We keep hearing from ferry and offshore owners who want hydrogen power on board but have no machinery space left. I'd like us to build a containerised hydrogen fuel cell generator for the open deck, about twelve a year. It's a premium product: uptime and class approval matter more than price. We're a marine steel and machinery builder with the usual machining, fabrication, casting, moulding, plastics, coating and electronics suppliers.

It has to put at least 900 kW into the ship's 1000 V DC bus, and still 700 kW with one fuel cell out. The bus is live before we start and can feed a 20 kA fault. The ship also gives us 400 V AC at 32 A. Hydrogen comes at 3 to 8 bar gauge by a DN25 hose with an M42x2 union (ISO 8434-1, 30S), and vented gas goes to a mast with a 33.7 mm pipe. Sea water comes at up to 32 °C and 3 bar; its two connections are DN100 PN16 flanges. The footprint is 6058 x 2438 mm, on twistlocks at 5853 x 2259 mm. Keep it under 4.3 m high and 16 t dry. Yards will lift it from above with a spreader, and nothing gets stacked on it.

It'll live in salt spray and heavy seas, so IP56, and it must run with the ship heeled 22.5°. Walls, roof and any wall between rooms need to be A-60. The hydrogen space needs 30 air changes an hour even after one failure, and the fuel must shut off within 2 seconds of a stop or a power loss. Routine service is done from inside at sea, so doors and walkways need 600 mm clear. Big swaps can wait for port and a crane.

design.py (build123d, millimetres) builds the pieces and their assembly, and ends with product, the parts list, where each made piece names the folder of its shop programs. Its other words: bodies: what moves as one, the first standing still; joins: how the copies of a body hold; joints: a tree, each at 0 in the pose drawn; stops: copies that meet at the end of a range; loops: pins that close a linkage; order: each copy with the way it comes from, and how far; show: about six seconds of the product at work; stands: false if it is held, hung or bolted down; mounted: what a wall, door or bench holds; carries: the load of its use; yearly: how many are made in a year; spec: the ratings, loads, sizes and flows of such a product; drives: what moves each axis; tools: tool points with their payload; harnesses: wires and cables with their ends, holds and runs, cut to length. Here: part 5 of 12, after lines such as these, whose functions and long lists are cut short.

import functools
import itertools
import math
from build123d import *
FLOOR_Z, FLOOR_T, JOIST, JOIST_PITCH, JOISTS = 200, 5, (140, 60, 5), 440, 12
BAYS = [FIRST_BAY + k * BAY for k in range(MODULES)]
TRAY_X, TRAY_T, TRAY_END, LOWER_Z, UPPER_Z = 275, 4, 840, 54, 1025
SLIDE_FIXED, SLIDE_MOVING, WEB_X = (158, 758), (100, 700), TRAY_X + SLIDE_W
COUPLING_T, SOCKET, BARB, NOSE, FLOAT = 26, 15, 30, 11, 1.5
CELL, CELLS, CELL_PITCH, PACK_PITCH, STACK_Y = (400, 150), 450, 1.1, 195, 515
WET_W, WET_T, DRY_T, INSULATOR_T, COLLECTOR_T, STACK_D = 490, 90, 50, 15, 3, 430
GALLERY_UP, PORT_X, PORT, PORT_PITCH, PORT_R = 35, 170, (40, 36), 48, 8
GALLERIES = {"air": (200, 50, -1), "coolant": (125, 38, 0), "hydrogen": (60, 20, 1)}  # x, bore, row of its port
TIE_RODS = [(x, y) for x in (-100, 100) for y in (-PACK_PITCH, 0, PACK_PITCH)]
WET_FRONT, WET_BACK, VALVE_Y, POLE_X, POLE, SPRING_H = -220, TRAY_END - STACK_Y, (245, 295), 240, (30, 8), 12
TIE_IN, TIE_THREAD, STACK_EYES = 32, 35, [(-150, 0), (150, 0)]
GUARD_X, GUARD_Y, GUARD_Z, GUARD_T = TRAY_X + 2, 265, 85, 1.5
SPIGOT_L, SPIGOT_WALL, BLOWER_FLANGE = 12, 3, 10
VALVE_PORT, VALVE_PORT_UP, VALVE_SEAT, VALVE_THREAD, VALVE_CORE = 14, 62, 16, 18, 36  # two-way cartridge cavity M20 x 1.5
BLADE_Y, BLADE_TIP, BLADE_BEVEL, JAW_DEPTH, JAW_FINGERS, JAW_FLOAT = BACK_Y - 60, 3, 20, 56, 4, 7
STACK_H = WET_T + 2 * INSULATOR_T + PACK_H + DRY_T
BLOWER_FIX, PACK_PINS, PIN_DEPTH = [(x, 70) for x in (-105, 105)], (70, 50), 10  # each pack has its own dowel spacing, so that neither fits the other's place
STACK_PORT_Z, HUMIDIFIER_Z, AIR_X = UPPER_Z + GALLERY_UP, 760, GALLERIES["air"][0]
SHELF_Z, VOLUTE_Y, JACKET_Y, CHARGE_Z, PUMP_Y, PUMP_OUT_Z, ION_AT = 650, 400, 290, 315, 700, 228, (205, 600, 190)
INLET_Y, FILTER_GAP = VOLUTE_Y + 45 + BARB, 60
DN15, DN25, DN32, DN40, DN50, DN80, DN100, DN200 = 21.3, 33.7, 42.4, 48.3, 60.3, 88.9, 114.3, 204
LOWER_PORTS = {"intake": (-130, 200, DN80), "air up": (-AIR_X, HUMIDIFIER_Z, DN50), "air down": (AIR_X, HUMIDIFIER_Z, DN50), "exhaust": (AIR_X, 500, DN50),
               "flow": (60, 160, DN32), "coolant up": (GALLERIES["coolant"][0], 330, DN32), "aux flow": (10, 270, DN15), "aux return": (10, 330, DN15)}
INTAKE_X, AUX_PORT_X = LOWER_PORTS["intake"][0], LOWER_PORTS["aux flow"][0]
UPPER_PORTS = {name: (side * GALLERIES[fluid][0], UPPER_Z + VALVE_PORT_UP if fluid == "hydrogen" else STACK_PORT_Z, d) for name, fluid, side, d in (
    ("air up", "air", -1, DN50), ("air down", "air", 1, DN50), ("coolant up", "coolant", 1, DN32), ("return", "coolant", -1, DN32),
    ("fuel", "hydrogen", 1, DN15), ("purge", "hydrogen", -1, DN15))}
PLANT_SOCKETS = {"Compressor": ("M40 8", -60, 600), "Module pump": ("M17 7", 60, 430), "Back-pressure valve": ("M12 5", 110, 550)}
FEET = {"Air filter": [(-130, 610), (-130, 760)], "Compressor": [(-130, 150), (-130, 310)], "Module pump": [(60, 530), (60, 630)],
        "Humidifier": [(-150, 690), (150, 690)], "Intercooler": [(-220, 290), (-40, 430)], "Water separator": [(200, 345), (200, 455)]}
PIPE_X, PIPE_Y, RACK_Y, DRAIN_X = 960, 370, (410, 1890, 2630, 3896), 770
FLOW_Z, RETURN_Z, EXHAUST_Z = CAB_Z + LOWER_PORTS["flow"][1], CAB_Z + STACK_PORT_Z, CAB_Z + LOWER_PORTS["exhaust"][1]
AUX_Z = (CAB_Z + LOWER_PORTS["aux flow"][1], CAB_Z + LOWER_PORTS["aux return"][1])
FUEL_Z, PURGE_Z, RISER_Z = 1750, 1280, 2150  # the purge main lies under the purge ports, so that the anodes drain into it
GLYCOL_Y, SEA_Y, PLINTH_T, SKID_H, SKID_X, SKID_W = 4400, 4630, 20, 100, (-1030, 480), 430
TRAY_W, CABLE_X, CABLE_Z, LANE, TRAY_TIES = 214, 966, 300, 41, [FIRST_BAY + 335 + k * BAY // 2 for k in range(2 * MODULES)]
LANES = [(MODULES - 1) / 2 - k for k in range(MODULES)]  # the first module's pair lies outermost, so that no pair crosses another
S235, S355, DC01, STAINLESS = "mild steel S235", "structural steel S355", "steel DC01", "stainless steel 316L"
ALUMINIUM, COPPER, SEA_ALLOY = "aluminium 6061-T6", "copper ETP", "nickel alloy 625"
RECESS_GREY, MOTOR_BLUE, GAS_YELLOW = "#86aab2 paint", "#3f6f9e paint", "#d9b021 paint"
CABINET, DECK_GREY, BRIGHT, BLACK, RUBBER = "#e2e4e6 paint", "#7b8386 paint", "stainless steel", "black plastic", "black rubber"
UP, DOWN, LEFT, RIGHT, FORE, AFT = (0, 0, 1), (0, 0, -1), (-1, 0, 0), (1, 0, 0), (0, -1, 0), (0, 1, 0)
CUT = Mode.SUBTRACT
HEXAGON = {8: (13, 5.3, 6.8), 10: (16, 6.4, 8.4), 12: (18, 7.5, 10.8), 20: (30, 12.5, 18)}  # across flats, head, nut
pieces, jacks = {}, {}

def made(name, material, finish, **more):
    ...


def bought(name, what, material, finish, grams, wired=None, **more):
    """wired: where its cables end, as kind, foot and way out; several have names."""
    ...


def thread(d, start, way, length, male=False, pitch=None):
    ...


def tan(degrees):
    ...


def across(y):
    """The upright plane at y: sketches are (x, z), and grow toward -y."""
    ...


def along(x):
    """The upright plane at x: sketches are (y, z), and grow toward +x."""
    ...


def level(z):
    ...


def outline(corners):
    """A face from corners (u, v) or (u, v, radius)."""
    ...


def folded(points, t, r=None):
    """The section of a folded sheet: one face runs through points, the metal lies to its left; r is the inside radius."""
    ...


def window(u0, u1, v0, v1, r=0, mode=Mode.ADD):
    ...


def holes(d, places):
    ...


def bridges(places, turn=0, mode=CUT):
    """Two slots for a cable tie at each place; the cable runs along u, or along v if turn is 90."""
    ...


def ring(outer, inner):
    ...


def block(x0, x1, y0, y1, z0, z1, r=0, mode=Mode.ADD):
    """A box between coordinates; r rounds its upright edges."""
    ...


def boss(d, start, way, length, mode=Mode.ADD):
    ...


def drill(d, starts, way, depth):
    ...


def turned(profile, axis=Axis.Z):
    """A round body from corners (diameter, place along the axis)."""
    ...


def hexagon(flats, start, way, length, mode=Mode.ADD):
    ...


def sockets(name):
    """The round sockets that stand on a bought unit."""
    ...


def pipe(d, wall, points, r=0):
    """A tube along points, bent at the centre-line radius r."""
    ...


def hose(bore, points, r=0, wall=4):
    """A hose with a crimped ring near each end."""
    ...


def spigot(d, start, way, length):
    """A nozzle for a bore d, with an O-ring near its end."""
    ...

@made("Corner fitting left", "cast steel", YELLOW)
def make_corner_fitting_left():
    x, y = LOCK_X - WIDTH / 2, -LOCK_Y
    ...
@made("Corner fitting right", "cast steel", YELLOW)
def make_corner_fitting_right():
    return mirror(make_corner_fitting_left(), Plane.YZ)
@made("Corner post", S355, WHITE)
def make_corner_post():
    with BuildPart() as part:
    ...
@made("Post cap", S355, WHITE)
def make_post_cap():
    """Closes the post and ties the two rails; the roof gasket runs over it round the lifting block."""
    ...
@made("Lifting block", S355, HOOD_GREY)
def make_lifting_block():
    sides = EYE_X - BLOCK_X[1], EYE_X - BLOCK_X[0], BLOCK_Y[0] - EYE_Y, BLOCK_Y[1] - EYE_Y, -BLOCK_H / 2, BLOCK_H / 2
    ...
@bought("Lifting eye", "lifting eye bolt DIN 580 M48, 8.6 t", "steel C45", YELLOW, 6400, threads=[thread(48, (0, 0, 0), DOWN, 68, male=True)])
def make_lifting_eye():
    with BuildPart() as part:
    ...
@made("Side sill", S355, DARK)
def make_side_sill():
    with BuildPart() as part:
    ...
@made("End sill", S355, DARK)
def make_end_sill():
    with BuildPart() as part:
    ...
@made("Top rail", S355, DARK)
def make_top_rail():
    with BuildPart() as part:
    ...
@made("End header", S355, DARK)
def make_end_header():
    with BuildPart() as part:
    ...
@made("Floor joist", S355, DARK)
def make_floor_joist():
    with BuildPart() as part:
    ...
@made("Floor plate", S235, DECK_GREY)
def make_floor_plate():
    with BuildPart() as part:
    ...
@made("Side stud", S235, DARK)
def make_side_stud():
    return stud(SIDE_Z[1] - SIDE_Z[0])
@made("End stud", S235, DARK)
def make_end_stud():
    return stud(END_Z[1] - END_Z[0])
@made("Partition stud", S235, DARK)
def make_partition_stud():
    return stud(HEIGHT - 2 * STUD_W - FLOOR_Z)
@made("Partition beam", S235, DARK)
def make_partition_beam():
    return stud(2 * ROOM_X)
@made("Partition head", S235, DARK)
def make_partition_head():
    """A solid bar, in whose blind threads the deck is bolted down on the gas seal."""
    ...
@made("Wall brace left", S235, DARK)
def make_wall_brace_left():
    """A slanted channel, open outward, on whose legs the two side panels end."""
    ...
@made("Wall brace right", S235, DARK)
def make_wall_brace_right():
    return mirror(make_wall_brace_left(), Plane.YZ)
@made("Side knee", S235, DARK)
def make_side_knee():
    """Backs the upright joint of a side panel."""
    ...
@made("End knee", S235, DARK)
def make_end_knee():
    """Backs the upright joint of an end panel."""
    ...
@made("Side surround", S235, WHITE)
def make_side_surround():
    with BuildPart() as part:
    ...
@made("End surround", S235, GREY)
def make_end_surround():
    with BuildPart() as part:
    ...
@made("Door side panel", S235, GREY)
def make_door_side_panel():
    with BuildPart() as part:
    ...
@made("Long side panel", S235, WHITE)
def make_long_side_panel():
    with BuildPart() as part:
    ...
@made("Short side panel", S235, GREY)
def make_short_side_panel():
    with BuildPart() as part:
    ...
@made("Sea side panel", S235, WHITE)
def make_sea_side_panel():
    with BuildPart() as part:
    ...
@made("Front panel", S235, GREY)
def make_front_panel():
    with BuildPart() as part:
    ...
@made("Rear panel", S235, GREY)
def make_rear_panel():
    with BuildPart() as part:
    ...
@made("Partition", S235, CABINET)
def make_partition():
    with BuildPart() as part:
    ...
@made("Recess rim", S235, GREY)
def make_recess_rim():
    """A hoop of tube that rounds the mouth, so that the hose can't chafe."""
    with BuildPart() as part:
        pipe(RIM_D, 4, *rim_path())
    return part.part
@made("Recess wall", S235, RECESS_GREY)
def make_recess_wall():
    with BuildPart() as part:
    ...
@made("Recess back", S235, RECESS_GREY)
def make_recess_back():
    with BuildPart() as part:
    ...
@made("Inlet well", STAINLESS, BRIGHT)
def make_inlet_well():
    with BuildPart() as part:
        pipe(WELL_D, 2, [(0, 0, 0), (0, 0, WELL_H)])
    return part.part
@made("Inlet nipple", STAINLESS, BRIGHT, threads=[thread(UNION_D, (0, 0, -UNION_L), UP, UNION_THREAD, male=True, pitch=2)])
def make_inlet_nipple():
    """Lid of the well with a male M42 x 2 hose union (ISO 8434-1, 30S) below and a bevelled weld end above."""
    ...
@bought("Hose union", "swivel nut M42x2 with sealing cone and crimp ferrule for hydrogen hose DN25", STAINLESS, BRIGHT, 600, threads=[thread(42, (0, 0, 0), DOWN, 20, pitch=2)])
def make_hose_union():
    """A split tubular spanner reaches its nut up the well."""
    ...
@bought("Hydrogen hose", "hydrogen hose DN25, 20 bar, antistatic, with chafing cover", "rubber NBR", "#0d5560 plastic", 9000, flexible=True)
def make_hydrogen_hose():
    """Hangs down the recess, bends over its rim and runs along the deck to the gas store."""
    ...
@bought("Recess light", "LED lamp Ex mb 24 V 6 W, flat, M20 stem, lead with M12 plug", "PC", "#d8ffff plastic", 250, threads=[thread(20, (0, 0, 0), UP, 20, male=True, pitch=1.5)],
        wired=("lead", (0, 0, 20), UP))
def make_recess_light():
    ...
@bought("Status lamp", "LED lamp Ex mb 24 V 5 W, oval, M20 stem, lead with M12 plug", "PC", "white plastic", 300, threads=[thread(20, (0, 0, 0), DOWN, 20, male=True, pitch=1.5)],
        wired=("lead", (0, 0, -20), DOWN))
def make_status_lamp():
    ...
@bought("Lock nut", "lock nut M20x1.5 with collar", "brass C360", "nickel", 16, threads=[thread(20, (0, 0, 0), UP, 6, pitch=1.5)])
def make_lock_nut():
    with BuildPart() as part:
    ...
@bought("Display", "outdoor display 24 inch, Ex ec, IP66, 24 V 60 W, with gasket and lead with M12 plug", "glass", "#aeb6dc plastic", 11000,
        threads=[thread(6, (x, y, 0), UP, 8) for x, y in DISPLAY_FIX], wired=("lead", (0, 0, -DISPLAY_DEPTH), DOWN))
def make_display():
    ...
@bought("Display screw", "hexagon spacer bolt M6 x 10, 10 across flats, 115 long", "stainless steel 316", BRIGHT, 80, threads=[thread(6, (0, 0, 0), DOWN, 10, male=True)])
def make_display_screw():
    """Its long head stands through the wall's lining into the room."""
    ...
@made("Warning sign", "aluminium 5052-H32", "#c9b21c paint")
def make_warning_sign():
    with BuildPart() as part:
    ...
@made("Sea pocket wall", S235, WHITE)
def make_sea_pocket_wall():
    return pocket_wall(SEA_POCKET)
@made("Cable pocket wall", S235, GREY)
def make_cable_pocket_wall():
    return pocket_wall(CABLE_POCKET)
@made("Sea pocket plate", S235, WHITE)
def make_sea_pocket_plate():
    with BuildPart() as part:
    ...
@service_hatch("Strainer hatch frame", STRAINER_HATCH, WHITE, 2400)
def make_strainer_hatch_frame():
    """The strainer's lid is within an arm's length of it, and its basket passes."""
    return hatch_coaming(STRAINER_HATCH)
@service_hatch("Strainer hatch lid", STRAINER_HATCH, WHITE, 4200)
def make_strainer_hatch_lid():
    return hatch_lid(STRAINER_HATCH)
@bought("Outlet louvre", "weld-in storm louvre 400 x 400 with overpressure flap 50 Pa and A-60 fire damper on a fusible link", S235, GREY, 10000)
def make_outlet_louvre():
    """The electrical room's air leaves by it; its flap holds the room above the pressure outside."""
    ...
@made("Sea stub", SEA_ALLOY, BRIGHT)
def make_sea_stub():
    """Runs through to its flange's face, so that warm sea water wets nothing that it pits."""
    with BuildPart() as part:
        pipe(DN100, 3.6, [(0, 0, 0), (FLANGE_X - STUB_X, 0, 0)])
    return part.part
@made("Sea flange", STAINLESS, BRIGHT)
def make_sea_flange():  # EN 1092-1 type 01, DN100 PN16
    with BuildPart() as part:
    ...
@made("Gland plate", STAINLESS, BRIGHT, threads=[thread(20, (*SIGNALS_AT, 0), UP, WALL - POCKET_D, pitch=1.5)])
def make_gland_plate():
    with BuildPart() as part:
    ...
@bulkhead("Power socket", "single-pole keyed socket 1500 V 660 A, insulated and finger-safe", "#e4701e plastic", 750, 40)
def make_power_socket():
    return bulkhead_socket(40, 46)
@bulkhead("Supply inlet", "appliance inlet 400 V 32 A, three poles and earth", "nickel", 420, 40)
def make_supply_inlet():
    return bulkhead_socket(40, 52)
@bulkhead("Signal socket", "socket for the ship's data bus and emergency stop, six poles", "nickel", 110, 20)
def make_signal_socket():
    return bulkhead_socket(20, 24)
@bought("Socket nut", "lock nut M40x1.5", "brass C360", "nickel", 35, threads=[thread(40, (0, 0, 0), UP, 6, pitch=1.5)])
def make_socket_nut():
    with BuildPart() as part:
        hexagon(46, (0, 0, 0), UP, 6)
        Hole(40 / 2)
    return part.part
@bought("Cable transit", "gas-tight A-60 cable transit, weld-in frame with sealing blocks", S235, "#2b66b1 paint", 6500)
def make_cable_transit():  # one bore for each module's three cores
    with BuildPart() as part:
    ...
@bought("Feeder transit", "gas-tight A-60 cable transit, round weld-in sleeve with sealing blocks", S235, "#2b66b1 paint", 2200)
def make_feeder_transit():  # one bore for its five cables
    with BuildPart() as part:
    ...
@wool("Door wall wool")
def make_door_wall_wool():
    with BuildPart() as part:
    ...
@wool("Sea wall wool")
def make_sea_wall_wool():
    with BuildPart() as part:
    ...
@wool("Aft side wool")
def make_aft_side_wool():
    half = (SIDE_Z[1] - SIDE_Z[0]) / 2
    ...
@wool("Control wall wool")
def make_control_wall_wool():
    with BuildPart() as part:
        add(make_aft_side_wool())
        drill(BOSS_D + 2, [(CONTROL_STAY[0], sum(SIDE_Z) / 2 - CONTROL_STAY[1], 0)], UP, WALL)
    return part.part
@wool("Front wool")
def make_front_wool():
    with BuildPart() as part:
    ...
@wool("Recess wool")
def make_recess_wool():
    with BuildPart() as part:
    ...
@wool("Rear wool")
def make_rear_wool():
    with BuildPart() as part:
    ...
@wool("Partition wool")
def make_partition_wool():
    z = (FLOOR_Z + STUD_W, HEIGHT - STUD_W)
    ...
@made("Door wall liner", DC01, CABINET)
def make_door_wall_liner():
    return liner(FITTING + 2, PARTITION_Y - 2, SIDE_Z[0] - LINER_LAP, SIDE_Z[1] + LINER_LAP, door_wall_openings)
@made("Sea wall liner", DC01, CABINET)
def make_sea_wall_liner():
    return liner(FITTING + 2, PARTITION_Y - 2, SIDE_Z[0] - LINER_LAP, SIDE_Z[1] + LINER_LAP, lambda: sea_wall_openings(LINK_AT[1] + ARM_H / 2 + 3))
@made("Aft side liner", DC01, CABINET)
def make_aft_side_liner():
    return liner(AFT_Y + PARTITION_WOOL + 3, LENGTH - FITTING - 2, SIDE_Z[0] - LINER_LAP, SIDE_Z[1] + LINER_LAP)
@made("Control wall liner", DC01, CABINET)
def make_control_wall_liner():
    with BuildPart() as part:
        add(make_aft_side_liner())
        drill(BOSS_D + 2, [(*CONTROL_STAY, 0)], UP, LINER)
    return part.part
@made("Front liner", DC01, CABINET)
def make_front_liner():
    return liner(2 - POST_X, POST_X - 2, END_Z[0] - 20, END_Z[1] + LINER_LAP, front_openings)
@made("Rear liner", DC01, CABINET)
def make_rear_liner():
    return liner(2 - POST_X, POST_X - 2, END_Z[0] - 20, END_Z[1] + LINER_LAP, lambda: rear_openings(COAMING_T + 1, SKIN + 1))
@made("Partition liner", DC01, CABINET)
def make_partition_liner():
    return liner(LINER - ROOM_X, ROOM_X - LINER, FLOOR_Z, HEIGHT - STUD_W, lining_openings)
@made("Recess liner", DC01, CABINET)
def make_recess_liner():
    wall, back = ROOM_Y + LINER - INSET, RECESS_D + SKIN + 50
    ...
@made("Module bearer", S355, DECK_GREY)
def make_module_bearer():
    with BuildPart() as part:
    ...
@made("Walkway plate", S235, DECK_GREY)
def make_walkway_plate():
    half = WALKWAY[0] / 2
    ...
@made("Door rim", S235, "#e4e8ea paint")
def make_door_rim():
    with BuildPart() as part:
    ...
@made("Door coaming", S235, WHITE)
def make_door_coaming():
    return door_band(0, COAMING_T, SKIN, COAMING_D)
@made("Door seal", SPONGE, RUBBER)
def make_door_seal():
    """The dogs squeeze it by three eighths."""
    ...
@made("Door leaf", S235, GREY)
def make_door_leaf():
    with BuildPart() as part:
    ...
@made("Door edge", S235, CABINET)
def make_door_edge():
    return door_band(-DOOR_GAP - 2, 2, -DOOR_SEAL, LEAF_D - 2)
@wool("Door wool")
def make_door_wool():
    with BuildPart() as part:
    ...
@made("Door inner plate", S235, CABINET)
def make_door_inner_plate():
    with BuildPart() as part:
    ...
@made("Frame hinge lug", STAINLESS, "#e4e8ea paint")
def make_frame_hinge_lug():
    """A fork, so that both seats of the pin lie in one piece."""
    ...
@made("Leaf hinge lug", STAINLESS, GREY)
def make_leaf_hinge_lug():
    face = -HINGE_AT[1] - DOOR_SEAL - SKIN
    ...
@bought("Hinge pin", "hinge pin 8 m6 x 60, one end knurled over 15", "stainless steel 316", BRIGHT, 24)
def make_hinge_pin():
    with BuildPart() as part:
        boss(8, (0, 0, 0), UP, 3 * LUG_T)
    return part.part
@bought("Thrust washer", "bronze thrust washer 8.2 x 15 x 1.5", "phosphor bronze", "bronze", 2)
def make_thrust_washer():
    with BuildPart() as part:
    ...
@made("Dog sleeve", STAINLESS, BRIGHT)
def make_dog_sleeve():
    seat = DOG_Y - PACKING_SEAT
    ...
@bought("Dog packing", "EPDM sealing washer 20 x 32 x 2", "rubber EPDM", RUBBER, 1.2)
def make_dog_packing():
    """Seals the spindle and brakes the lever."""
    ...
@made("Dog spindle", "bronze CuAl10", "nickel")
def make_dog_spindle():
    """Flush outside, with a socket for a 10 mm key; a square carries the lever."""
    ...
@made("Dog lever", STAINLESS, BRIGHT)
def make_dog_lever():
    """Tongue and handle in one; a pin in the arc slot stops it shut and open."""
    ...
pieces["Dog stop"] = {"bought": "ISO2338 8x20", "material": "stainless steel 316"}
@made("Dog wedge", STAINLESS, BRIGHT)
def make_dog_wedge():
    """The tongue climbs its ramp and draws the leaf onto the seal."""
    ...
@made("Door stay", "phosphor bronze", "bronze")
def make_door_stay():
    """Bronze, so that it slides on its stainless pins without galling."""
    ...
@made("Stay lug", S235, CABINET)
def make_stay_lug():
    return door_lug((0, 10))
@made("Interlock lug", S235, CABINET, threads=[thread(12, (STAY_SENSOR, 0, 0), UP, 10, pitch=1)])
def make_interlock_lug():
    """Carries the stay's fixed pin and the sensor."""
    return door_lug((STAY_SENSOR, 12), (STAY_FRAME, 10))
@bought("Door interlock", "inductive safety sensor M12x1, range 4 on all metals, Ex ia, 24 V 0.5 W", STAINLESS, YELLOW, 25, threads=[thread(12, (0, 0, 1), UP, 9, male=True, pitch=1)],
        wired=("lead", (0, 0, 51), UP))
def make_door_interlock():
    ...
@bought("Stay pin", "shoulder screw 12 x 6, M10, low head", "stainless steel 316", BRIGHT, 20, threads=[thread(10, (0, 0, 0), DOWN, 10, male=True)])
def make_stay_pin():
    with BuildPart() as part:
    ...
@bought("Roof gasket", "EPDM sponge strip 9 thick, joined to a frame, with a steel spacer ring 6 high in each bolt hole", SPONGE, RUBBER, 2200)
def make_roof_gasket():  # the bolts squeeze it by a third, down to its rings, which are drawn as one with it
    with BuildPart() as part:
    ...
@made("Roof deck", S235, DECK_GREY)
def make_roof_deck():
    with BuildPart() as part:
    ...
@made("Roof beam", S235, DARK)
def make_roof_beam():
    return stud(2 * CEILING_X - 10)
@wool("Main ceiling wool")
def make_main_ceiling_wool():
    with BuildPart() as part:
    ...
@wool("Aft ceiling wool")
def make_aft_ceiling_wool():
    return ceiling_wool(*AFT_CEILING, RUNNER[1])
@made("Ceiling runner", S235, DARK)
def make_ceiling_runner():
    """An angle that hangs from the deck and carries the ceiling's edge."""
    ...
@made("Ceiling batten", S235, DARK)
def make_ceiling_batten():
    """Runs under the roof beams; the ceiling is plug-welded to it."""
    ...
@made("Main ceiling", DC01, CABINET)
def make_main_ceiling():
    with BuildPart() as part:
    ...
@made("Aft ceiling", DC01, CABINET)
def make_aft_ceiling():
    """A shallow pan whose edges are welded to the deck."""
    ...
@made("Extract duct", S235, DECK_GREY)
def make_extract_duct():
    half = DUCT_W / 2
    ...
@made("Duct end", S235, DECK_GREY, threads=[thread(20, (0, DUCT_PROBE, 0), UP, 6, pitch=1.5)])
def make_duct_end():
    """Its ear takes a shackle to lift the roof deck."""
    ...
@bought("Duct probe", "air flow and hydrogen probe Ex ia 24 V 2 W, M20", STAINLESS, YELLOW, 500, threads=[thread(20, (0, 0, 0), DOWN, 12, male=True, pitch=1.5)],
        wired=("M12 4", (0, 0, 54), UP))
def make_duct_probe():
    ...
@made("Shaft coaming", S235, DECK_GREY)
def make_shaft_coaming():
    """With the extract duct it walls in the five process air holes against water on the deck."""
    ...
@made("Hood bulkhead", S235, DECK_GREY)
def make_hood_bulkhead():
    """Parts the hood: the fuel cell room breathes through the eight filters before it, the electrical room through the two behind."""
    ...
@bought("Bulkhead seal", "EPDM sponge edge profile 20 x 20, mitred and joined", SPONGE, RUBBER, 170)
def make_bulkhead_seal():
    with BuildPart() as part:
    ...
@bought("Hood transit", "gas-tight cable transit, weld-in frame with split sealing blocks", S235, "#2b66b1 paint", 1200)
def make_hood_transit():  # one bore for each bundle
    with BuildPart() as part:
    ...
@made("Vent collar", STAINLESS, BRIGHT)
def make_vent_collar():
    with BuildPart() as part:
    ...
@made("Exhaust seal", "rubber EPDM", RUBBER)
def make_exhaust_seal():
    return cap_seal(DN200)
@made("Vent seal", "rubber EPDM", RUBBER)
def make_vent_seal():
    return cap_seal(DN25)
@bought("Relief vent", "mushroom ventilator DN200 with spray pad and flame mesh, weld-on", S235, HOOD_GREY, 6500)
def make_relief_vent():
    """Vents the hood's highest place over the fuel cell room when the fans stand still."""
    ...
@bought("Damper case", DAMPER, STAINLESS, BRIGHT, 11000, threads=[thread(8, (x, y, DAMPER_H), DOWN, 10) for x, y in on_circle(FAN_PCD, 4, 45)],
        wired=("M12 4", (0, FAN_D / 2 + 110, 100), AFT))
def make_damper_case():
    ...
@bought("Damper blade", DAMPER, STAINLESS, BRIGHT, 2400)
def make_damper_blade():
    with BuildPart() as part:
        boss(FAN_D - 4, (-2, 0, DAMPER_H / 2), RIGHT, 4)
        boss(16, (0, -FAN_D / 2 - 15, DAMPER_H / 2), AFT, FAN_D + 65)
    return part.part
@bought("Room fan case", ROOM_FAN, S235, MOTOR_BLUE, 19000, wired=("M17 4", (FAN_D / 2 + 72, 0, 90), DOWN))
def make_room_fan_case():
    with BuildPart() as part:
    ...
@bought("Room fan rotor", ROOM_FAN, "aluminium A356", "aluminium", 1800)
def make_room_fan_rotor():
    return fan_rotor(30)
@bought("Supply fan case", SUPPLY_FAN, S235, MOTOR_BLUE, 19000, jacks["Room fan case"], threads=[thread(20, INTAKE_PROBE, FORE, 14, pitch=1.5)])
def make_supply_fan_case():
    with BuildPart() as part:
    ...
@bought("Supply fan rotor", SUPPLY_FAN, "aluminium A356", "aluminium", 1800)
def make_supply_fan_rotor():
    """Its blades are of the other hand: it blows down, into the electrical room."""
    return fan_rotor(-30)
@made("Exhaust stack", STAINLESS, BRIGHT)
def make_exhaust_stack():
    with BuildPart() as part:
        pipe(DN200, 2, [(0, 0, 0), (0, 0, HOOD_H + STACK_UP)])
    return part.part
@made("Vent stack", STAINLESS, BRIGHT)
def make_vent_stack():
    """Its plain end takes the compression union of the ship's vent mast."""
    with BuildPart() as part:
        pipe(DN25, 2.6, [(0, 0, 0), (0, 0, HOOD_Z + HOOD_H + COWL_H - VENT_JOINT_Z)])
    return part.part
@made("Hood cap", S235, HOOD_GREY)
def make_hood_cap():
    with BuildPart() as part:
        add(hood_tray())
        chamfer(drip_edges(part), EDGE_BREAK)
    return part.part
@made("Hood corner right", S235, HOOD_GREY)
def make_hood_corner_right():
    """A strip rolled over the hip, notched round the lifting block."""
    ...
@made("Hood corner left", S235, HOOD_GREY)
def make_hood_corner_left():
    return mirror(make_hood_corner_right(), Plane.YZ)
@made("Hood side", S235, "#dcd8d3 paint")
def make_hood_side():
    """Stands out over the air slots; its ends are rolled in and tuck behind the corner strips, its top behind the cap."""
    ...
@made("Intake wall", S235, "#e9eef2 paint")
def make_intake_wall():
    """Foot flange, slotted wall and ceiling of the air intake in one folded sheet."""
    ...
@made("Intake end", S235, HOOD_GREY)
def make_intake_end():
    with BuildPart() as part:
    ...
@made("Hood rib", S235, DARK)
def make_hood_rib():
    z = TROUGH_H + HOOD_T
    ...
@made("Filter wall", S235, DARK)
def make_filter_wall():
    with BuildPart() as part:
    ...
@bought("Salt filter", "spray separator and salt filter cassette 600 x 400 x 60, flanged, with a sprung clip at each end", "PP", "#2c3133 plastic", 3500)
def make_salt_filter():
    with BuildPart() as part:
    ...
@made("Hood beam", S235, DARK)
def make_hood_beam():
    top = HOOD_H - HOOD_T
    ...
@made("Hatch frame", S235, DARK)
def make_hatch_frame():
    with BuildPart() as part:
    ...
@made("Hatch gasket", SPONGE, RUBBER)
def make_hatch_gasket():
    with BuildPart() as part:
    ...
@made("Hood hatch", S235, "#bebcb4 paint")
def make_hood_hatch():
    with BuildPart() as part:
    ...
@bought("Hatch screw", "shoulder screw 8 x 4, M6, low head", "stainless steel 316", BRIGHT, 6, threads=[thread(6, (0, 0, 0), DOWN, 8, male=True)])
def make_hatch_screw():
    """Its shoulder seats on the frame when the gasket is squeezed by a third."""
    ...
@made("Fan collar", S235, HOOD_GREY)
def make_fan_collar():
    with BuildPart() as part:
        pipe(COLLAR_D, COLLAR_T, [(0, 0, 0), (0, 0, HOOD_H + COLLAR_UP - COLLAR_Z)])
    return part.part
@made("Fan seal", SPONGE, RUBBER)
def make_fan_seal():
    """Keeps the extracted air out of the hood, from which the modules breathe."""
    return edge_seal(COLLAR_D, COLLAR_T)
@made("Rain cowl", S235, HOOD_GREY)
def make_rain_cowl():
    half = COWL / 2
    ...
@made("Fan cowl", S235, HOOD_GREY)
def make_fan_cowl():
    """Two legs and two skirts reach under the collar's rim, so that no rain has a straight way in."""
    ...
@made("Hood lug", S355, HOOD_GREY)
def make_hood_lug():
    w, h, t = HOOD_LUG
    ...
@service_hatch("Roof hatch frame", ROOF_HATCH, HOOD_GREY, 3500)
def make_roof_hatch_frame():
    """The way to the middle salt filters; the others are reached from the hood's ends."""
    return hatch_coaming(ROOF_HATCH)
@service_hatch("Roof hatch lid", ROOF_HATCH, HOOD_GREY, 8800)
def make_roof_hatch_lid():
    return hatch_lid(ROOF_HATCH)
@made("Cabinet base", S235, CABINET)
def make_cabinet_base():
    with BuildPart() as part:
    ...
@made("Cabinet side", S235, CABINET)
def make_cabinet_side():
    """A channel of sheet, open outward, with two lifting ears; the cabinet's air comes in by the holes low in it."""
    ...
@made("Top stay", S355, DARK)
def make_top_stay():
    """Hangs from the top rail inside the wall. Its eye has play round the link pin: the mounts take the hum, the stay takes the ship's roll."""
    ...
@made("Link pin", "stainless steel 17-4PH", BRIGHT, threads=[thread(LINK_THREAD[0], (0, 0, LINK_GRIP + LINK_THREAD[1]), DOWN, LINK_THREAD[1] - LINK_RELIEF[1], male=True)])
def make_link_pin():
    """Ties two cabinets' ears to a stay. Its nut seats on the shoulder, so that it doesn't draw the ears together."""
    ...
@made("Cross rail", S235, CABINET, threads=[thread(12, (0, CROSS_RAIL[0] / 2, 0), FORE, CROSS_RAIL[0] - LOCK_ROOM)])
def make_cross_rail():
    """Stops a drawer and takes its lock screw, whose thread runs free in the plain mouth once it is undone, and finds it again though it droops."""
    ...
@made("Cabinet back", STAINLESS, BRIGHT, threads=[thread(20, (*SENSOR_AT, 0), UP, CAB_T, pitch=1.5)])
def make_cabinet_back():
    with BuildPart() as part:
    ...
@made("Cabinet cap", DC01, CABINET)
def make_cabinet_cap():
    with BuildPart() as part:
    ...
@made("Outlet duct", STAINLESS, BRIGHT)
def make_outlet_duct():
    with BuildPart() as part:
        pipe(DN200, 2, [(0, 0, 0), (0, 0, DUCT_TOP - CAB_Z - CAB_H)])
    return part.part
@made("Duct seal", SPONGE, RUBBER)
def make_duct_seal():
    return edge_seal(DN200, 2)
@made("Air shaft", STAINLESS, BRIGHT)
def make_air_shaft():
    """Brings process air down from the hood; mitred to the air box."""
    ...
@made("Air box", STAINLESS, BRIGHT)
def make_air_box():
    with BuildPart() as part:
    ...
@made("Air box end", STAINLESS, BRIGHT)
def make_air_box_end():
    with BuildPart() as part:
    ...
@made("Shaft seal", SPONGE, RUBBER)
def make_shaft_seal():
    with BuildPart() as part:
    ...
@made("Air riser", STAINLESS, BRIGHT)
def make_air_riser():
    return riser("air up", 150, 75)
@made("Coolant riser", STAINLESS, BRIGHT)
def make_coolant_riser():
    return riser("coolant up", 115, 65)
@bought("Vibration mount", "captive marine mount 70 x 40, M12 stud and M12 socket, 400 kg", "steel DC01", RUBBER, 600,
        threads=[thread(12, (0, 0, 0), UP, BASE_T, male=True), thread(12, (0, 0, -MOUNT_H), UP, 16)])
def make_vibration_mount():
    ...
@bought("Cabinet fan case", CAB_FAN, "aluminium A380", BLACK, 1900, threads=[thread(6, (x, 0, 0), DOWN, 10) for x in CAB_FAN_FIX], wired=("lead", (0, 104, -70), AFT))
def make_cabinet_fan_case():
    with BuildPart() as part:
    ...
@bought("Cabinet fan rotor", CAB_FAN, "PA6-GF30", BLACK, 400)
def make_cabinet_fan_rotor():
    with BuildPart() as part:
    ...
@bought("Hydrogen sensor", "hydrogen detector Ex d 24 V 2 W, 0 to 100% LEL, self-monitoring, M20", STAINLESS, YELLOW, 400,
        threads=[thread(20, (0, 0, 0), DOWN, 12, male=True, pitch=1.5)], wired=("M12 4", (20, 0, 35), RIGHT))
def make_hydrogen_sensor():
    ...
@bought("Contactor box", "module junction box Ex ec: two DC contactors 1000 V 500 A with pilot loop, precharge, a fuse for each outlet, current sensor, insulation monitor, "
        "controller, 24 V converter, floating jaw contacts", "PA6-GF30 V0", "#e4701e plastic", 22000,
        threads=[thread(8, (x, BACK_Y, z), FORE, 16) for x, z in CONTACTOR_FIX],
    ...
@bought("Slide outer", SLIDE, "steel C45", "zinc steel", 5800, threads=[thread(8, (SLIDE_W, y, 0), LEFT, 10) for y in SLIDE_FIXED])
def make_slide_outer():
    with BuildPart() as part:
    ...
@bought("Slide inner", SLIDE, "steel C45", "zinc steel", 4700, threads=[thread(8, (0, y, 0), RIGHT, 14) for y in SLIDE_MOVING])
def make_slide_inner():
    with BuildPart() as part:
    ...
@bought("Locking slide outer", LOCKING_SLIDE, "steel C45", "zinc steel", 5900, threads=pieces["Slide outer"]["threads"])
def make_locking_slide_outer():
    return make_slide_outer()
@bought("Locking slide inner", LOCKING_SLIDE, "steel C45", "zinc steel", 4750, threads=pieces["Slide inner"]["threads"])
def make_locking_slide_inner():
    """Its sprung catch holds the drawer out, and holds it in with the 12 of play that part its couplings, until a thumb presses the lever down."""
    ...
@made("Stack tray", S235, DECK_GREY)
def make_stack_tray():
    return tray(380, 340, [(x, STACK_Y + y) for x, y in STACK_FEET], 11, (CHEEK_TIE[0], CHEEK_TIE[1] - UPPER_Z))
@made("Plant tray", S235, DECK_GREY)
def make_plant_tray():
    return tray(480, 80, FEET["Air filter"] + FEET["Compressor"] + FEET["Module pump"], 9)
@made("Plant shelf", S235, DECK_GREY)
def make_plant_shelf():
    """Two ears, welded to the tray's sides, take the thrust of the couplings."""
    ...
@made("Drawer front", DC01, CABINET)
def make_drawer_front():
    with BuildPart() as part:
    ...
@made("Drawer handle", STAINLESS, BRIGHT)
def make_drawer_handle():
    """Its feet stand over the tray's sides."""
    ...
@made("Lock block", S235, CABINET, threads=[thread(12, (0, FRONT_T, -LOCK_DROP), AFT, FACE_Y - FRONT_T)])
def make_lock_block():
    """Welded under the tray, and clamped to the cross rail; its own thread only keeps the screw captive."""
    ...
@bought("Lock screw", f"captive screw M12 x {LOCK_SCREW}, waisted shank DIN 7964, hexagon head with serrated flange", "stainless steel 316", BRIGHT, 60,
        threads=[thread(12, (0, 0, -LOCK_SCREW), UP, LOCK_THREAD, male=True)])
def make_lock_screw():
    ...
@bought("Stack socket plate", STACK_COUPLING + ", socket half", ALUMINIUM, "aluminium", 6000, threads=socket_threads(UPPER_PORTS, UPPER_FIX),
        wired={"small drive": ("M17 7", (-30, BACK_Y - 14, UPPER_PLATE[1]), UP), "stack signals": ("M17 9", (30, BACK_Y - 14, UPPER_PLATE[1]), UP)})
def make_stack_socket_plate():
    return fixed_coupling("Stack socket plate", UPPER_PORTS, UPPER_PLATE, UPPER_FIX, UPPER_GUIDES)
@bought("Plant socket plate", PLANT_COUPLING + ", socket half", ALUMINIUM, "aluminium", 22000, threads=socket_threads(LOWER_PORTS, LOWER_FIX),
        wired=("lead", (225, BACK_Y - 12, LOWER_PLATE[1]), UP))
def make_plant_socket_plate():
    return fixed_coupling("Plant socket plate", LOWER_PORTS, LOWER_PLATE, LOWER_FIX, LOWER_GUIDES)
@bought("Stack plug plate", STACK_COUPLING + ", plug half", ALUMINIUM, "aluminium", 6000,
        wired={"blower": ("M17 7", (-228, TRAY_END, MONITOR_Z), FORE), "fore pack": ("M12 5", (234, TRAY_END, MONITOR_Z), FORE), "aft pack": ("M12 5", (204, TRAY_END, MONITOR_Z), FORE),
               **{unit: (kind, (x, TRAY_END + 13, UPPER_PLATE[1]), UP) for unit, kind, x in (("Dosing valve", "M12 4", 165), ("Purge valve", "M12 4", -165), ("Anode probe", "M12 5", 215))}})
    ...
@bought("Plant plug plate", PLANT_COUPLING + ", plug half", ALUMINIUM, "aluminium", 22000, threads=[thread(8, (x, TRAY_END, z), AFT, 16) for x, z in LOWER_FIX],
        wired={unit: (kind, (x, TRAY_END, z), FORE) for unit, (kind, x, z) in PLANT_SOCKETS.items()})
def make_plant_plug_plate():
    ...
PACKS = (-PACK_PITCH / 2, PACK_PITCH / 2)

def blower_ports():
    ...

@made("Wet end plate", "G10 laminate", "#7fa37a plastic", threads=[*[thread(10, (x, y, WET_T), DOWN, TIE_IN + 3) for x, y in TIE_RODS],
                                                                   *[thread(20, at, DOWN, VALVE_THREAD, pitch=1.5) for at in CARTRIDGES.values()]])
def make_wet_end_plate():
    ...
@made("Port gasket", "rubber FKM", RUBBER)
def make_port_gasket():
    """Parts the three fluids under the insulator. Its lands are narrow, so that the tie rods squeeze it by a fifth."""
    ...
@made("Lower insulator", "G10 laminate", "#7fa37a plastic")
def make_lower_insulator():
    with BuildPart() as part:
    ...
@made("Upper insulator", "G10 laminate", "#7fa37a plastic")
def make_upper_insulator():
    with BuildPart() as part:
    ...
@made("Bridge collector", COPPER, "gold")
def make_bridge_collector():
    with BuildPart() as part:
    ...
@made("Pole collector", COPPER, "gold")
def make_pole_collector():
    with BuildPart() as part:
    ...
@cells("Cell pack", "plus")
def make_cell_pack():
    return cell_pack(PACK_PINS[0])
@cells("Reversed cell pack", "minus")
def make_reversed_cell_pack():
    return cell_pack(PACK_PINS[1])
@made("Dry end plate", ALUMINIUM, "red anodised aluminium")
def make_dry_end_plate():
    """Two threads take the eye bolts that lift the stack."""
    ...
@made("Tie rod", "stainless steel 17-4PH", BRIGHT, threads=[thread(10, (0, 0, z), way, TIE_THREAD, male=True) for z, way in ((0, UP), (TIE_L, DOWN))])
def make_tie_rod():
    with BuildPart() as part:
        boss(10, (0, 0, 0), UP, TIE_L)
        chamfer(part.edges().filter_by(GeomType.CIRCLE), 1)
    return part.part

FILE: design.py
@bought("Spring nut", "lock nut M10 with captive disc spring pack 34, 20 kN at 12 high", "stainless spring steel 301", "blackened steel", 72, threads=[thread(10, (0, 0, SPRING_H), UP, 12)])
def make_spring_nut():
    with BuildPart() as part:
        with BuildSketch(Plane.XZ):
            Polygon((5.1, 0), (17, 0), (17, 3), (12, SPRING_H / 2), (17, 9), (9, SPRING_H), (5.1, SPRING_H), align=None)
        revolve(axis=Axis.Z)
        hexagon(HEXAGON[10][0], (0, 0, SPRING_H), UP, 12)
        drill(10, [(0, 0, SPRING_H)], UP, 12)
    return part.part


@made("Stack guard", STAINLESS, BRIGHT)
def make_stack_guard():
    """Keeps hands from the cells and pole bars of a drawn-out stack, and is open at the back, so that no gas gathers in it.

    Its top lies under the spring nuts and its tongue behind the blower's flange: it bonds the dry end plate and the tie rods to the blower's earth."""
    front, fore, aft, seam = WET_FRONT - GUARD_T, WET_FRONT + 4, STACK_D / 2, 0.5
    with BuildPart() as part:
        with BuildSketch(level(4)):
            add(folded([(GUARD_X, GUARD_Y), (GUARD_X, WET_FRONT), (-GUARD_X, WET_FRONT), (-GUARD_X, GUARD_Y)], GUARD_T))
        extrude(amount=STACK_H - 4 - seam)
        block(-WEB_X, WEB_X, front, fore, STACK_H - 4, STACK_H, mode=CUT)  # corner reliefs
        with BuildSketch(Plane.YZ):
            add(folded([(WET_FRONT, STACK_H - 4), (WET_FRONT, STACK_H), (fore, STACK_H)], GUARD_T))
        extrude(amount=GUARD_X - 4, both=True)
        block(seam - GUARD_X, GUARD_X - seam, fore, GUARD_Y, STACK_H, STACK_H + GUARD_T)
        block(-WEB_X, WEB_X, aft, GUARD_Y, 0, 260, mode=CUT)  # a spanner's way to the valves
        for s in (-1, 1):
            block(*sorted((s * 120, s * WEB_X)), front, aft, 0, GUARD_Z, mode=CUT)
            block(*sorted((s * WET_W / 2, s * WEB_X)), front, fore, 0, 150, mode=CUT)  # the blower cable's way
        with BuildSketch(across(WET_FRONT)):
            with Locations(*[(x, z) for x, z, _ in blower_ports()]):  # slots, for the tolerance of the stack's height
                SlotOverall(42, 28, rotation=90)
            with Locations(*BLOWER_FIX):
                SlotOverall(23, 9, rotation=90)
        extrude(amount=GUARD_T, mode=CUT)
        drill(11, [(x, y, STACK_H) for x, y in TIE_RODS], UP, GUARD_T)
        drill(14, [(x, y, STACK_H) for x, y in STACK_EYES], UP, GUARD_T)
    return part.part


@made("Pole bar", COPPER, "silver")
def make_pole_bar():
    """Its bevelled end is the blade that parts the contactor box's jaws as the drawer shuts."""
    tip, bevel = BLADE_Y - STACK_Y, (POLE[1] - BLADE_TIP) / 2
    with BuildPart() as part:
        with BuildSketch():
            window(-POLE[0] / 2, POLE[0] / 2, PACKS[0] - 35, tip)
            holes(8, [(0, y) for y in PACKS])
        extrude(amount=-POLE[1])
        with BuildSketch(Plane.YZ):
            for face, edge in ((0, -bevel), (-POLE[1], bevel - POLE[1])):
                add(outline([(tip - bevel / tan(BLADE_BEVEL), face), (tip, face), (tip, edge)]))
        extrude(amount=POLE[0], both=True, mode=CUT)
    return part.part


@bought("Hydrogen blower", "hydrogen recirculation blower with O-ring spigots and droplet separator, sealed motor Ex, 450 to 950 V 2 kW", "aluminium A356", "aluminium", 12000, wired=("M17 7", (-45, -180, 220), LEFT))
def make_hydrogen_blower():
    """What water it strips stays in the outlet gallery, and leaves by the purge valve."""
    x = GALLERIES["hydrogen"][0]
    with BuildPart() as part:
        block(-120, 120, -BLOWER_FLANGE, 0, 4, 86)
        block(-85, 85, -90, 0, 6, 80, r=10)
        boss(190, (0, -20, 150), FORE, 70)
        boss(120, (0, -90, 150), FORE, 130)
        block(-45, 45, -200, -110, 200, 235, r=6)
        for u, z, bore in blower_ports():
            spigot(bore + 2 * SPIGOT_WALL, (u, 0, z), AFT, SPIGOT_L + 1)
            drill(bore, [(u, -60, z)], AFT, 80)
        drill(18, [(-x, -48, GALLERY_UP)], RIGHT, 2 * x)
        drill(9, [(u, 0, z) for u, z in BLOWER_FIX], FORE, BLOWER_FLANGE)
        sockets("Hydrogen blower")
    return part.part


def cartridge(name, what, finish, grams, plug=None):
    return bought(name, what, STAINLESS, finish, grams, (plug, (0, 0, 67), UP) if plug else {}, threads=[thread(20, (0, 0, 0), DOWN, 16, male=True, pitch=1.5)])


def cartridge_body(name, head):
    """Its nose seals in the cavity's seat, between the port at its waist and the gallery under it."""
    with BuildPart() as part:
        turned([(0, -44), (VALVE_SEAT, -44), (VALVE_SEAT, -VALVE_CORE), (12, -VALVE_CORE), (12, -16), (20, -16), (20, 0), (0, 0)])
        hexagon(32, (0, 0, 0), UP, 12)
        boss(head, (0, 0, 12), UP, 55)
        sockets(name)
    return part.part


@cartridge("Dosing valve", "hydrogen dosing valve, proportional cartridge M20 with O-rings, 8 g/s at 6 bar, normally shut, Ex mb 24 V 20 W", BLACK, 700, "M12 4")
def make_dosing_valve():
    return cartridge_body("Dosing valve", 50)


@cartridge("Purge valve", "anode purge and drain valve, cartridge M20 with O-rings, normally shut, Ex mb 24 V 12 W", BLACK, 450, "M12 4")
def make_purge_valve():
    return cartridge_body("Purge valve", 38)


@cartridge("Anode probe", "hydrogen pressure and temperature transmitter 0 to 4 bar, cartridge M20 with O-rings, CAN, Ex ec 24 V 1 W", BRIGHT, 250, "M12 5")
def make_anode_probe():
    """The dosing valve holds its reading 0.3 bar over the cathode's."""
    return cartridge_body("Anode probe", 27)


@cartridge("Anode relief valve", "spring-loaded hydrogen relief valve, cartridge M20 with O-rings, seat 11, opens at 1.9 bar, 10 g/s", "#c0281e paint", 300)
def make_anode_relief_valve():
    """Passes more than the open dosing valve gives, into the purge main."""
    return cartridge_body("Anode relief valve", 30)


# ---- Air and coolant plant of the lower drawer

def feet(name, z):
    return [thread(8, (x, y, z), UP, 16) for x, y in FEET[name]]


def tap_feet(name, z):
    drill(8, [(x, y, z) for x, y in FEET[name]], UP, 16)


@bought("Air filter", "cathode air filter with carbon layer, 900 kg/h", "PP-GF30", BLACK, 5000, threads=feet("Air filter", LOWER_Z))
def make_air_filter():
    """With the intake hose off, it slides forward out of the plug plate and lifts out sideways."""
    (x, z, d), outlet = LOWER_PORTS["intake"], INLET_Y + FILTER_GAP
    with BuildPart() as part:
        boss(210, (x, outlet + BARB, z), AFT, 810 - outlet - BARB)
        boss(220, (x, 740, z), AFT, 20)
        boss(90, (x, outlet, z), AFT, BARB)
        boss(math.floor(d - 7), (x, 810, z), AFT, 45)
        block(x - 30, x + 30, 590, 780, LOWER_Z, z - 90)
        drill(74, [(x, outlet, z)], AFT, 385)
        tap_feet("Air filter", LOWER_Z)
    return part.part


@bought("Intake hose", "silicone hump hose, bore 90, with two worm-drive clamps", "silicone", "#b8432e plastic", 280)
def make_intake_hose():
    """The clamps draw its ends half a millimetre closer than the spigots."""
    length = FILTER_GAP + 2 * (BARB - 5)
    with BuildPart() as part:
        hose(89.5, [(0, 0, 0), (0, length, 0)])
        pipe(108, 6, [(0, length / 2 - 10, 0), (0, length / 2 + 10, 0)])
        for y in (9, length - 9):
            boss(10, (-14, y, 54), RIGHT, 28)
    return part.part


COMPRESSOR = "turbo compressor with motor and inverter 450 to 950 V 25 kW, air mass meter, air bearings, 100000 rpm, 900 kg/h"


@bought("Compressor", COMPRESSOR, "aluminium A356", "aluminium", 28000, threads=feet("Compressor", LOWER_Z),
        wired=("M40 8", (PLANT_SOCKETS["Compressor"][1], 160, LOWER_PORTS["intake"][1] + 50), UP))
def make_compressor():
    (x, z, _), jacket = LOWER_PORTS["intake"], LOWER_PORTS["aux flow"][1]
    with BuildPart() as part:
        boss(220, (x, VOLUTE_Y - 45, z), AFT, 90)
        fillet(part.edges().filter_by(GeomType.CIRCLE), 30)
        boss(160, (x, 110, z), AFT, VOLUTE_Y - 150)
        boss(90, (x, VOLUTE_Y, z), AFT, INLET_Y - VOLUTE_Y)
        boss(60, (-AIR_X, VOLUTE_Y, z), UP, CHARGE_Z + BARB - z)
        block(x - 90, x + 90, 120, 340, LOWER_Z, z - 55, r=8)
        block(x + 30, x + 105, 125, 195, z - 60, z + 50, r=8)
        block(x, AUX_PORT_X + 18, 200, 240, jacket - 30, jacket + 18, r=5)
        boss(21, (AUX_PORT_X, 240, jacket), AFT, BARB)
        boss(21, (x, JACKET_Y, z), UP, CHARGE_Z + BARB - z)
        drill(170, [(x, VOLUTE_Y - 25, z)], AFT, 45)
        drill(74, [(x, VOLUTE_Y, z)], AFT, 90)
        drill(52, [(-AIR_X, VOLUTE_Y, z + 20)], UP, 150)
        drill(20.1, [(x, 200, z)], AFT, 180)
        drill(14, [(AUX_PORT_X, 215, jacket)], AFT, 60)
        drill(12, [(AUX_PORT_X, 224, jacket)], LEFT, AUX_PORT_X - x)
        with BuildSketch(across(JACKET_Y + 20)), Locations((x, z)):
            ring(144, 128)  # water jacket
        extrude(amount=100, mode=CUT)
        drill(14, [(x, JACKET_Y, z + 60)], UP, 100)
        tap_feet("Compressor", LOWER_Z)
        sockets("Compressor")
    return part.part


@bought("Compressor wheel", COMPRESSOR, "aluminium 2618", "aluminium", 900)
def make_compressor_wheel():
    x, z, _ = LOWER_PORTS["intake"]
    with BuildPart() as part:
        boss(20, (x, 200, z), AFT, VOLUTE_Y - 185)
        boss(90, (x, VOLUTE_Y - 24, z), AFT, 5)
        with Locations(*[Pos(x, VOLUTE_Y - 6, z) * Rot(0, 45 * k, 0) for k in range(4)]):
            Box(86, 26, 2)
    return part.part


@bought("Intercooler", "charge air cooler, liquid-cooled, 20 kW", "aluminium 3003-H14", "aluminium", 9000, threads=feet("Intercooler", SHELF_Z))
def make_intercooler():
    with BuildPart() as part:
        block(-255, 40, 255, 470, SHELF_Z, SHELF_Z + 95, r=14)
        block(-250, -150, 340, 480, SHELF_Z, HUMIDIFIER_Z + 45, r=14)
        boss(60, (-AIR_X, VOLUTE_Y, SHELF_Z), DOWN, BARB)
        boss(60, (-AIR_X, 480, HUMIDIFIER_Z), AFT, BARB)
        for x in (INTAKE_X, AUX_PORT_X):
            boss(21, (x, JACKET_Y, SHELF_Z), DOWN, BARB)
        drill(52, [(-AIR_X, VOLUTE_Y, SHELF_Z - BARB)], UP, 170)
        drill(50, [(-AIR_X, VOLUTE_Y, HUMIDIFIER_Z)], AFT, 110)
        drill(14, [(x, JACKET_Y, SHELF_Z - BARB) for x in (INTAKE_X, AUX_PORT_X)], UP, 80)
        drill(12, [(INTAKE_X, JACKET_Y, SHELF_Z + 40)], RIGHT, AUX_PORT_X - INTAKE_X)
        tap_feet("Intercooler", SHELF_Z)
    return part.part


@bought("Humidifier", "membrane humidifier, 900 kg/h", "PPS-GF40", "#4a4f55 plastic", 14000, threads=feet("Humidifier", SHELF_Z))
def make_humidifier():
    with BuildPart() as part:
        with BuildSketch(across(TRAY_END - 14)):
            window(-255, 255, SHELF_Z, 2 * HUMIDIFIER_Z - SHELF_Z, 45)
        extrude(amount=TRAY_END - 14 - 580)
        for x in (-AIR_X, AIR_X):
            boss(60, (x, 580, HUMIDIFIER_Z), FORE, BARB)
            boss(math.floor(DN50 - 7), (x, TRAY_END - 14, HUMIDIFIER_Z), AFT, BARB)
        drill(48, [(x, 580 - BARB, HUMIDIFIER_Z) for x in (-AIR_X, AIR_X)], AFT, 320)
        tap_feet("Humidifier", SHELF_Z)
    return part.part


@bought("Back-pressure valve", "cathode back-pressure valve DN50 with pressure sensor, sealed CAN actuator 24 V 25 W, O-ring sockets", "aluminium A380", "aluminium", 1600,
        wired=("M12 5", (PLANT_SOCKETS["Back-pressure valve"][1] - AIR_X, 45, -35), DOWN))
def make_back_pressure_valve():
    with BuildPart() as part:
        boss(76, (0, 0, 0), AFT, 99)
        block(-110, -20, 10, 80, -35, 50, r=8)
        block(-30, 30, 35, 55, SHELF_Z - HUMIDIFIER_Z, 0)
        drill(60, [(0, 0, 0)], AFT, 99)
        sockets("Back-pressure valve")
    return part.part


@bought("Water separator", "cathode water separator with bleed to its outlet", "PPS-GF40", BLACK, 1800, threads=feet("Water separator", SHELF_Z))
def make_water_separator():
    with BuildPart() as part:
        boss(120, (AIR_X, VOLUTE_Y, SHELF_Z), UP, 190)
        fillet(part.edges().sort_by(Axis.Z)[-1], 25)
        block(AIR_X - 20, AIR_X + 20, VOLUTE_Y - 70, VOLUTE_Y + 70, SHELF_Z, SHELF_Z + 22, r=8)
        boss(60, (AIR_X, VOLUTE_Y, SHELF_Z), DOWN, BARB)
        boss(76, (AIR_X, VOLUTE_Y, HUMIDIFIER_Z), AFT, 80)
        boss(60, (AIR_X, VOLUTE_Y, HUMIDIFIER_Z), AFT, 80 + BARB)
        drill(52, [(AIR_X, VOLUTE_Y, SHELF_Z - BARB)], UP, 180)
        drill(50, [(AIR_X, VOLUTE_Y, HUMIDIFIER_Z)], AFT, 110)
        tap_feet("Water separator", SHELF_Z)
    return part.part


@bought("Module pump", "canned coolant pump 450 to 950 V 1.5 kW, 217 l/min", "aluminium A356", MOTOR_BLUE, 8000,
        threads=[*feet("Module pump", LOWER_Z), thread(20, ION_AT, DOWN, 16, pitch=1.5)], wired=("M17 7", (LOWER_PORTS["flow"][0], 530, LOWER_PORTS["flow"][1] + 55), UP))
def make_module_pump():
    (x, z, _), out = LOWER_PORTS["flow"], LOWER_PORTS["coolant up"][0]
    with BuildPart() as part:
        boss(150, (x, PUMP_Y - 40, z), AFT, 80)
        fillet(part.edges().filter_by(GeomType.CIRCLE), 15)
        boss(110, (x, 500, z), AFT, PUMP_Y - 530)
        boss(42, (x, PUMP_Y, z), AFT, 40 + BARB)
        boss(42, (out, PUMP_Y, z - 20), UP, PUMP_OUT_Z + BARB - z + 20)
        block(x - 35, x + 35, 510, 650, LOWER_Z, z - 35, r=6)
        block(x, ION_AT[0] + 30, ION_AT[1] - 30, ION_AT[1] + 30, ION_AT[2] - 35, ION_AT[2], r=12)
        drill(110, [(x, PUMP_Y - 20, z)], AFT, 40)
        drill(35, [(x, PUMP_Y, z)], AFT, 80)
        drill(35, [(out, PUMP_Y, z - 10)], UP, 120)
        drill(20, [ION_AT], DOWN, 20)
        tap_feet("Module pump", LOWER_Z)
        sockets("Module pump")
    return part.part


@bought("Ion exchanger", "spin-on ion exchange cartridge, M20", "PP", "white plastic", 1300, threads=[thread(20, (0, 0, 0), DOWN, 15, male=True, pitch=1.5)])
def make_ion_exchanger():
    with BuildPart() as part:
        boss(90, (0, 0, 0), UP, 210)
        fillet(part.edges().filter_by(GeomType.CIRCLE), 12)
        boss(20, (0, 0, 0), DOWN, 15)
    return part.part


def hose_runs():
    """Bore, corners and bend radius of each hose in the lower drawer."""
    top, back = SHELF_Z - 5, TRAY_END - 5
    (fx, fz, _), (ux, uz, _), ez = LOWER_PORTS["flow"], LOWER_PORTS["coolant up"], LOWER_PORTS["exhaust"][1]
    az, rz = LOWER_PORTS["aux flow"][1], LOWER_PORTS["aux return"][1]
    return {"Charge hose": (60, [(-AIR_X, VOLUTE_Y, CHARGE_Z + 5), (-AIR_X, VOLUTE_Y, top)], 0),
            "Cooler hose": (60, [(-AIR_X, 485, HUMIDIFIER_Z), (-AIR_X, 575, HUMIDIFIER_Z)], 0),
            "Exhaust hose": (60, [(AIR_X, VOLUTE_Y, top), (AIR_X, VOLUTE_Y, ez), (AIR_X, back, ez)], 90),
            "Suction hose": (42, [(fx, PUMP_Y + 45, fz), (fx, back, fz)], 0),
            "Delivery hose": (42, [(ux, PUMP_Y, PUMP_OUT_Z + 5), (ux, PUMP_Y, uz), (ux, back, uz)], 60),
            "Jacket feed hose": (21, [(AUX_PORT_X, 245, az), (AUX_PORT_X, back, az)], 0),
            "Jacket link hose": (21, [(INTAKE_X, JACKET_Y, CHARGE_Z + 5), (INTAKE_X, JACKET_Y, top)], 0),
            "Jacket return hose": (21, [(AUX_PORT_X, JACKET_Y, top), (AUX_PORT_X, JACKET_Y, rz), (AUX_PORT_X, back, rz)], 150)}


def make_hose(name):
    with BuildPart() as part:
        hose(*hose_runs()[name])
    return part.part

for hose_name, (hose_bore, *_) in hose_runs().items():
    pieces[hose_name] = {"bought": f"reinforced silicone {hose_name.lower()}, bore {hose_bore}, with two crimped stepless rings", "material": "silicone",
                         "finish": "#b8432e plastic" if hose_bore == 60 else "#2458a8 plastic", "grams": 7 * hose_bore}


# ================================================================ Main pipes behind the modules

MAINS = {"flow": (DN100, FLOW_Z), "aux flow": (DN40, AUX_Z[0]), "aux return": (DN40, AUX_Z[1]), "exhaust": (DN200, EXHAUST_Z),
         "return": (DN100, RETURN_Z), "fuel": (DN25, FUEL_Z), "purge": (DN40, PURGE_Z)}
PORTS = {**LOWER_PORTS, **UPPER_PORTS}


@made("Pipe rack", STAINLESS, BRIGHT)
def make_pipe_rack():
    with BuildPart() as part:
        with BuildSketch(level(FLOOR_Z + 14)):
            add(folded([(-116, 0), (128, 0), (128, 60)], 4))
        extrude(amount=FUEL_Z + 56 - FLOOR_Z)
        with BuildSketch(along(-116)):
            add(folded([(0, FLOOR_Z + 14), (0, FLOOR_Z), (60, FLOOR_Z)], 4))
        extrude(amount=230)
        for d, z in MAINS.values():
            drill(d + 0.4, [(0, 0, z)], AFT, 4)
        block(CABLE_X - PIPE_X - TRAY_W / 2 - 1, CABLE_X - PIPE_X + TRAY_W / 2 + 1, 0, 4, CABLE_Z, CABLE_Z + 110, mode=CUT)
    return part.part


@made("Cable tray", STAINLESS, BRIGHT)
def make_cable_tray():
    half = TRAY_W / 2
    with BuildPart() as part:
        with BuildSketch(across(GLYCOL_Y)):
            add(folded([(-half, 70), (-half, 0), (half, 0), (half, 70)], 3))
        extrude(amount=GLYCOL_Y - PIPE_Y)
        with BuildSketch():
            bridges([(lane * (LANE - 3), y) for k, lane in enumerate(LANES) for y in TRAY_TIES[2 * k:]], 90, Mode.ADD)
        extrude(amount=3, mode=CUT)
    return part.part


def main_pipe(port, wall, run, r=0, more=()):
    """A main about its own axis, with a hole toward each module."""
    (d, _), (x, _, branch) = MAINS[port], PORTS[port]
    with BuildPart() as part:
        pipe(d, wall, [(0, PIPE_Y, 0), *run], r)
        drill(branch + 0.2, [(0, y - x, 0) for y in BAYS], LEFT, d)
        for y, size in more:
            drill(size + 0.2, [(0, y, 0)], LEFT, d)
    return part.part
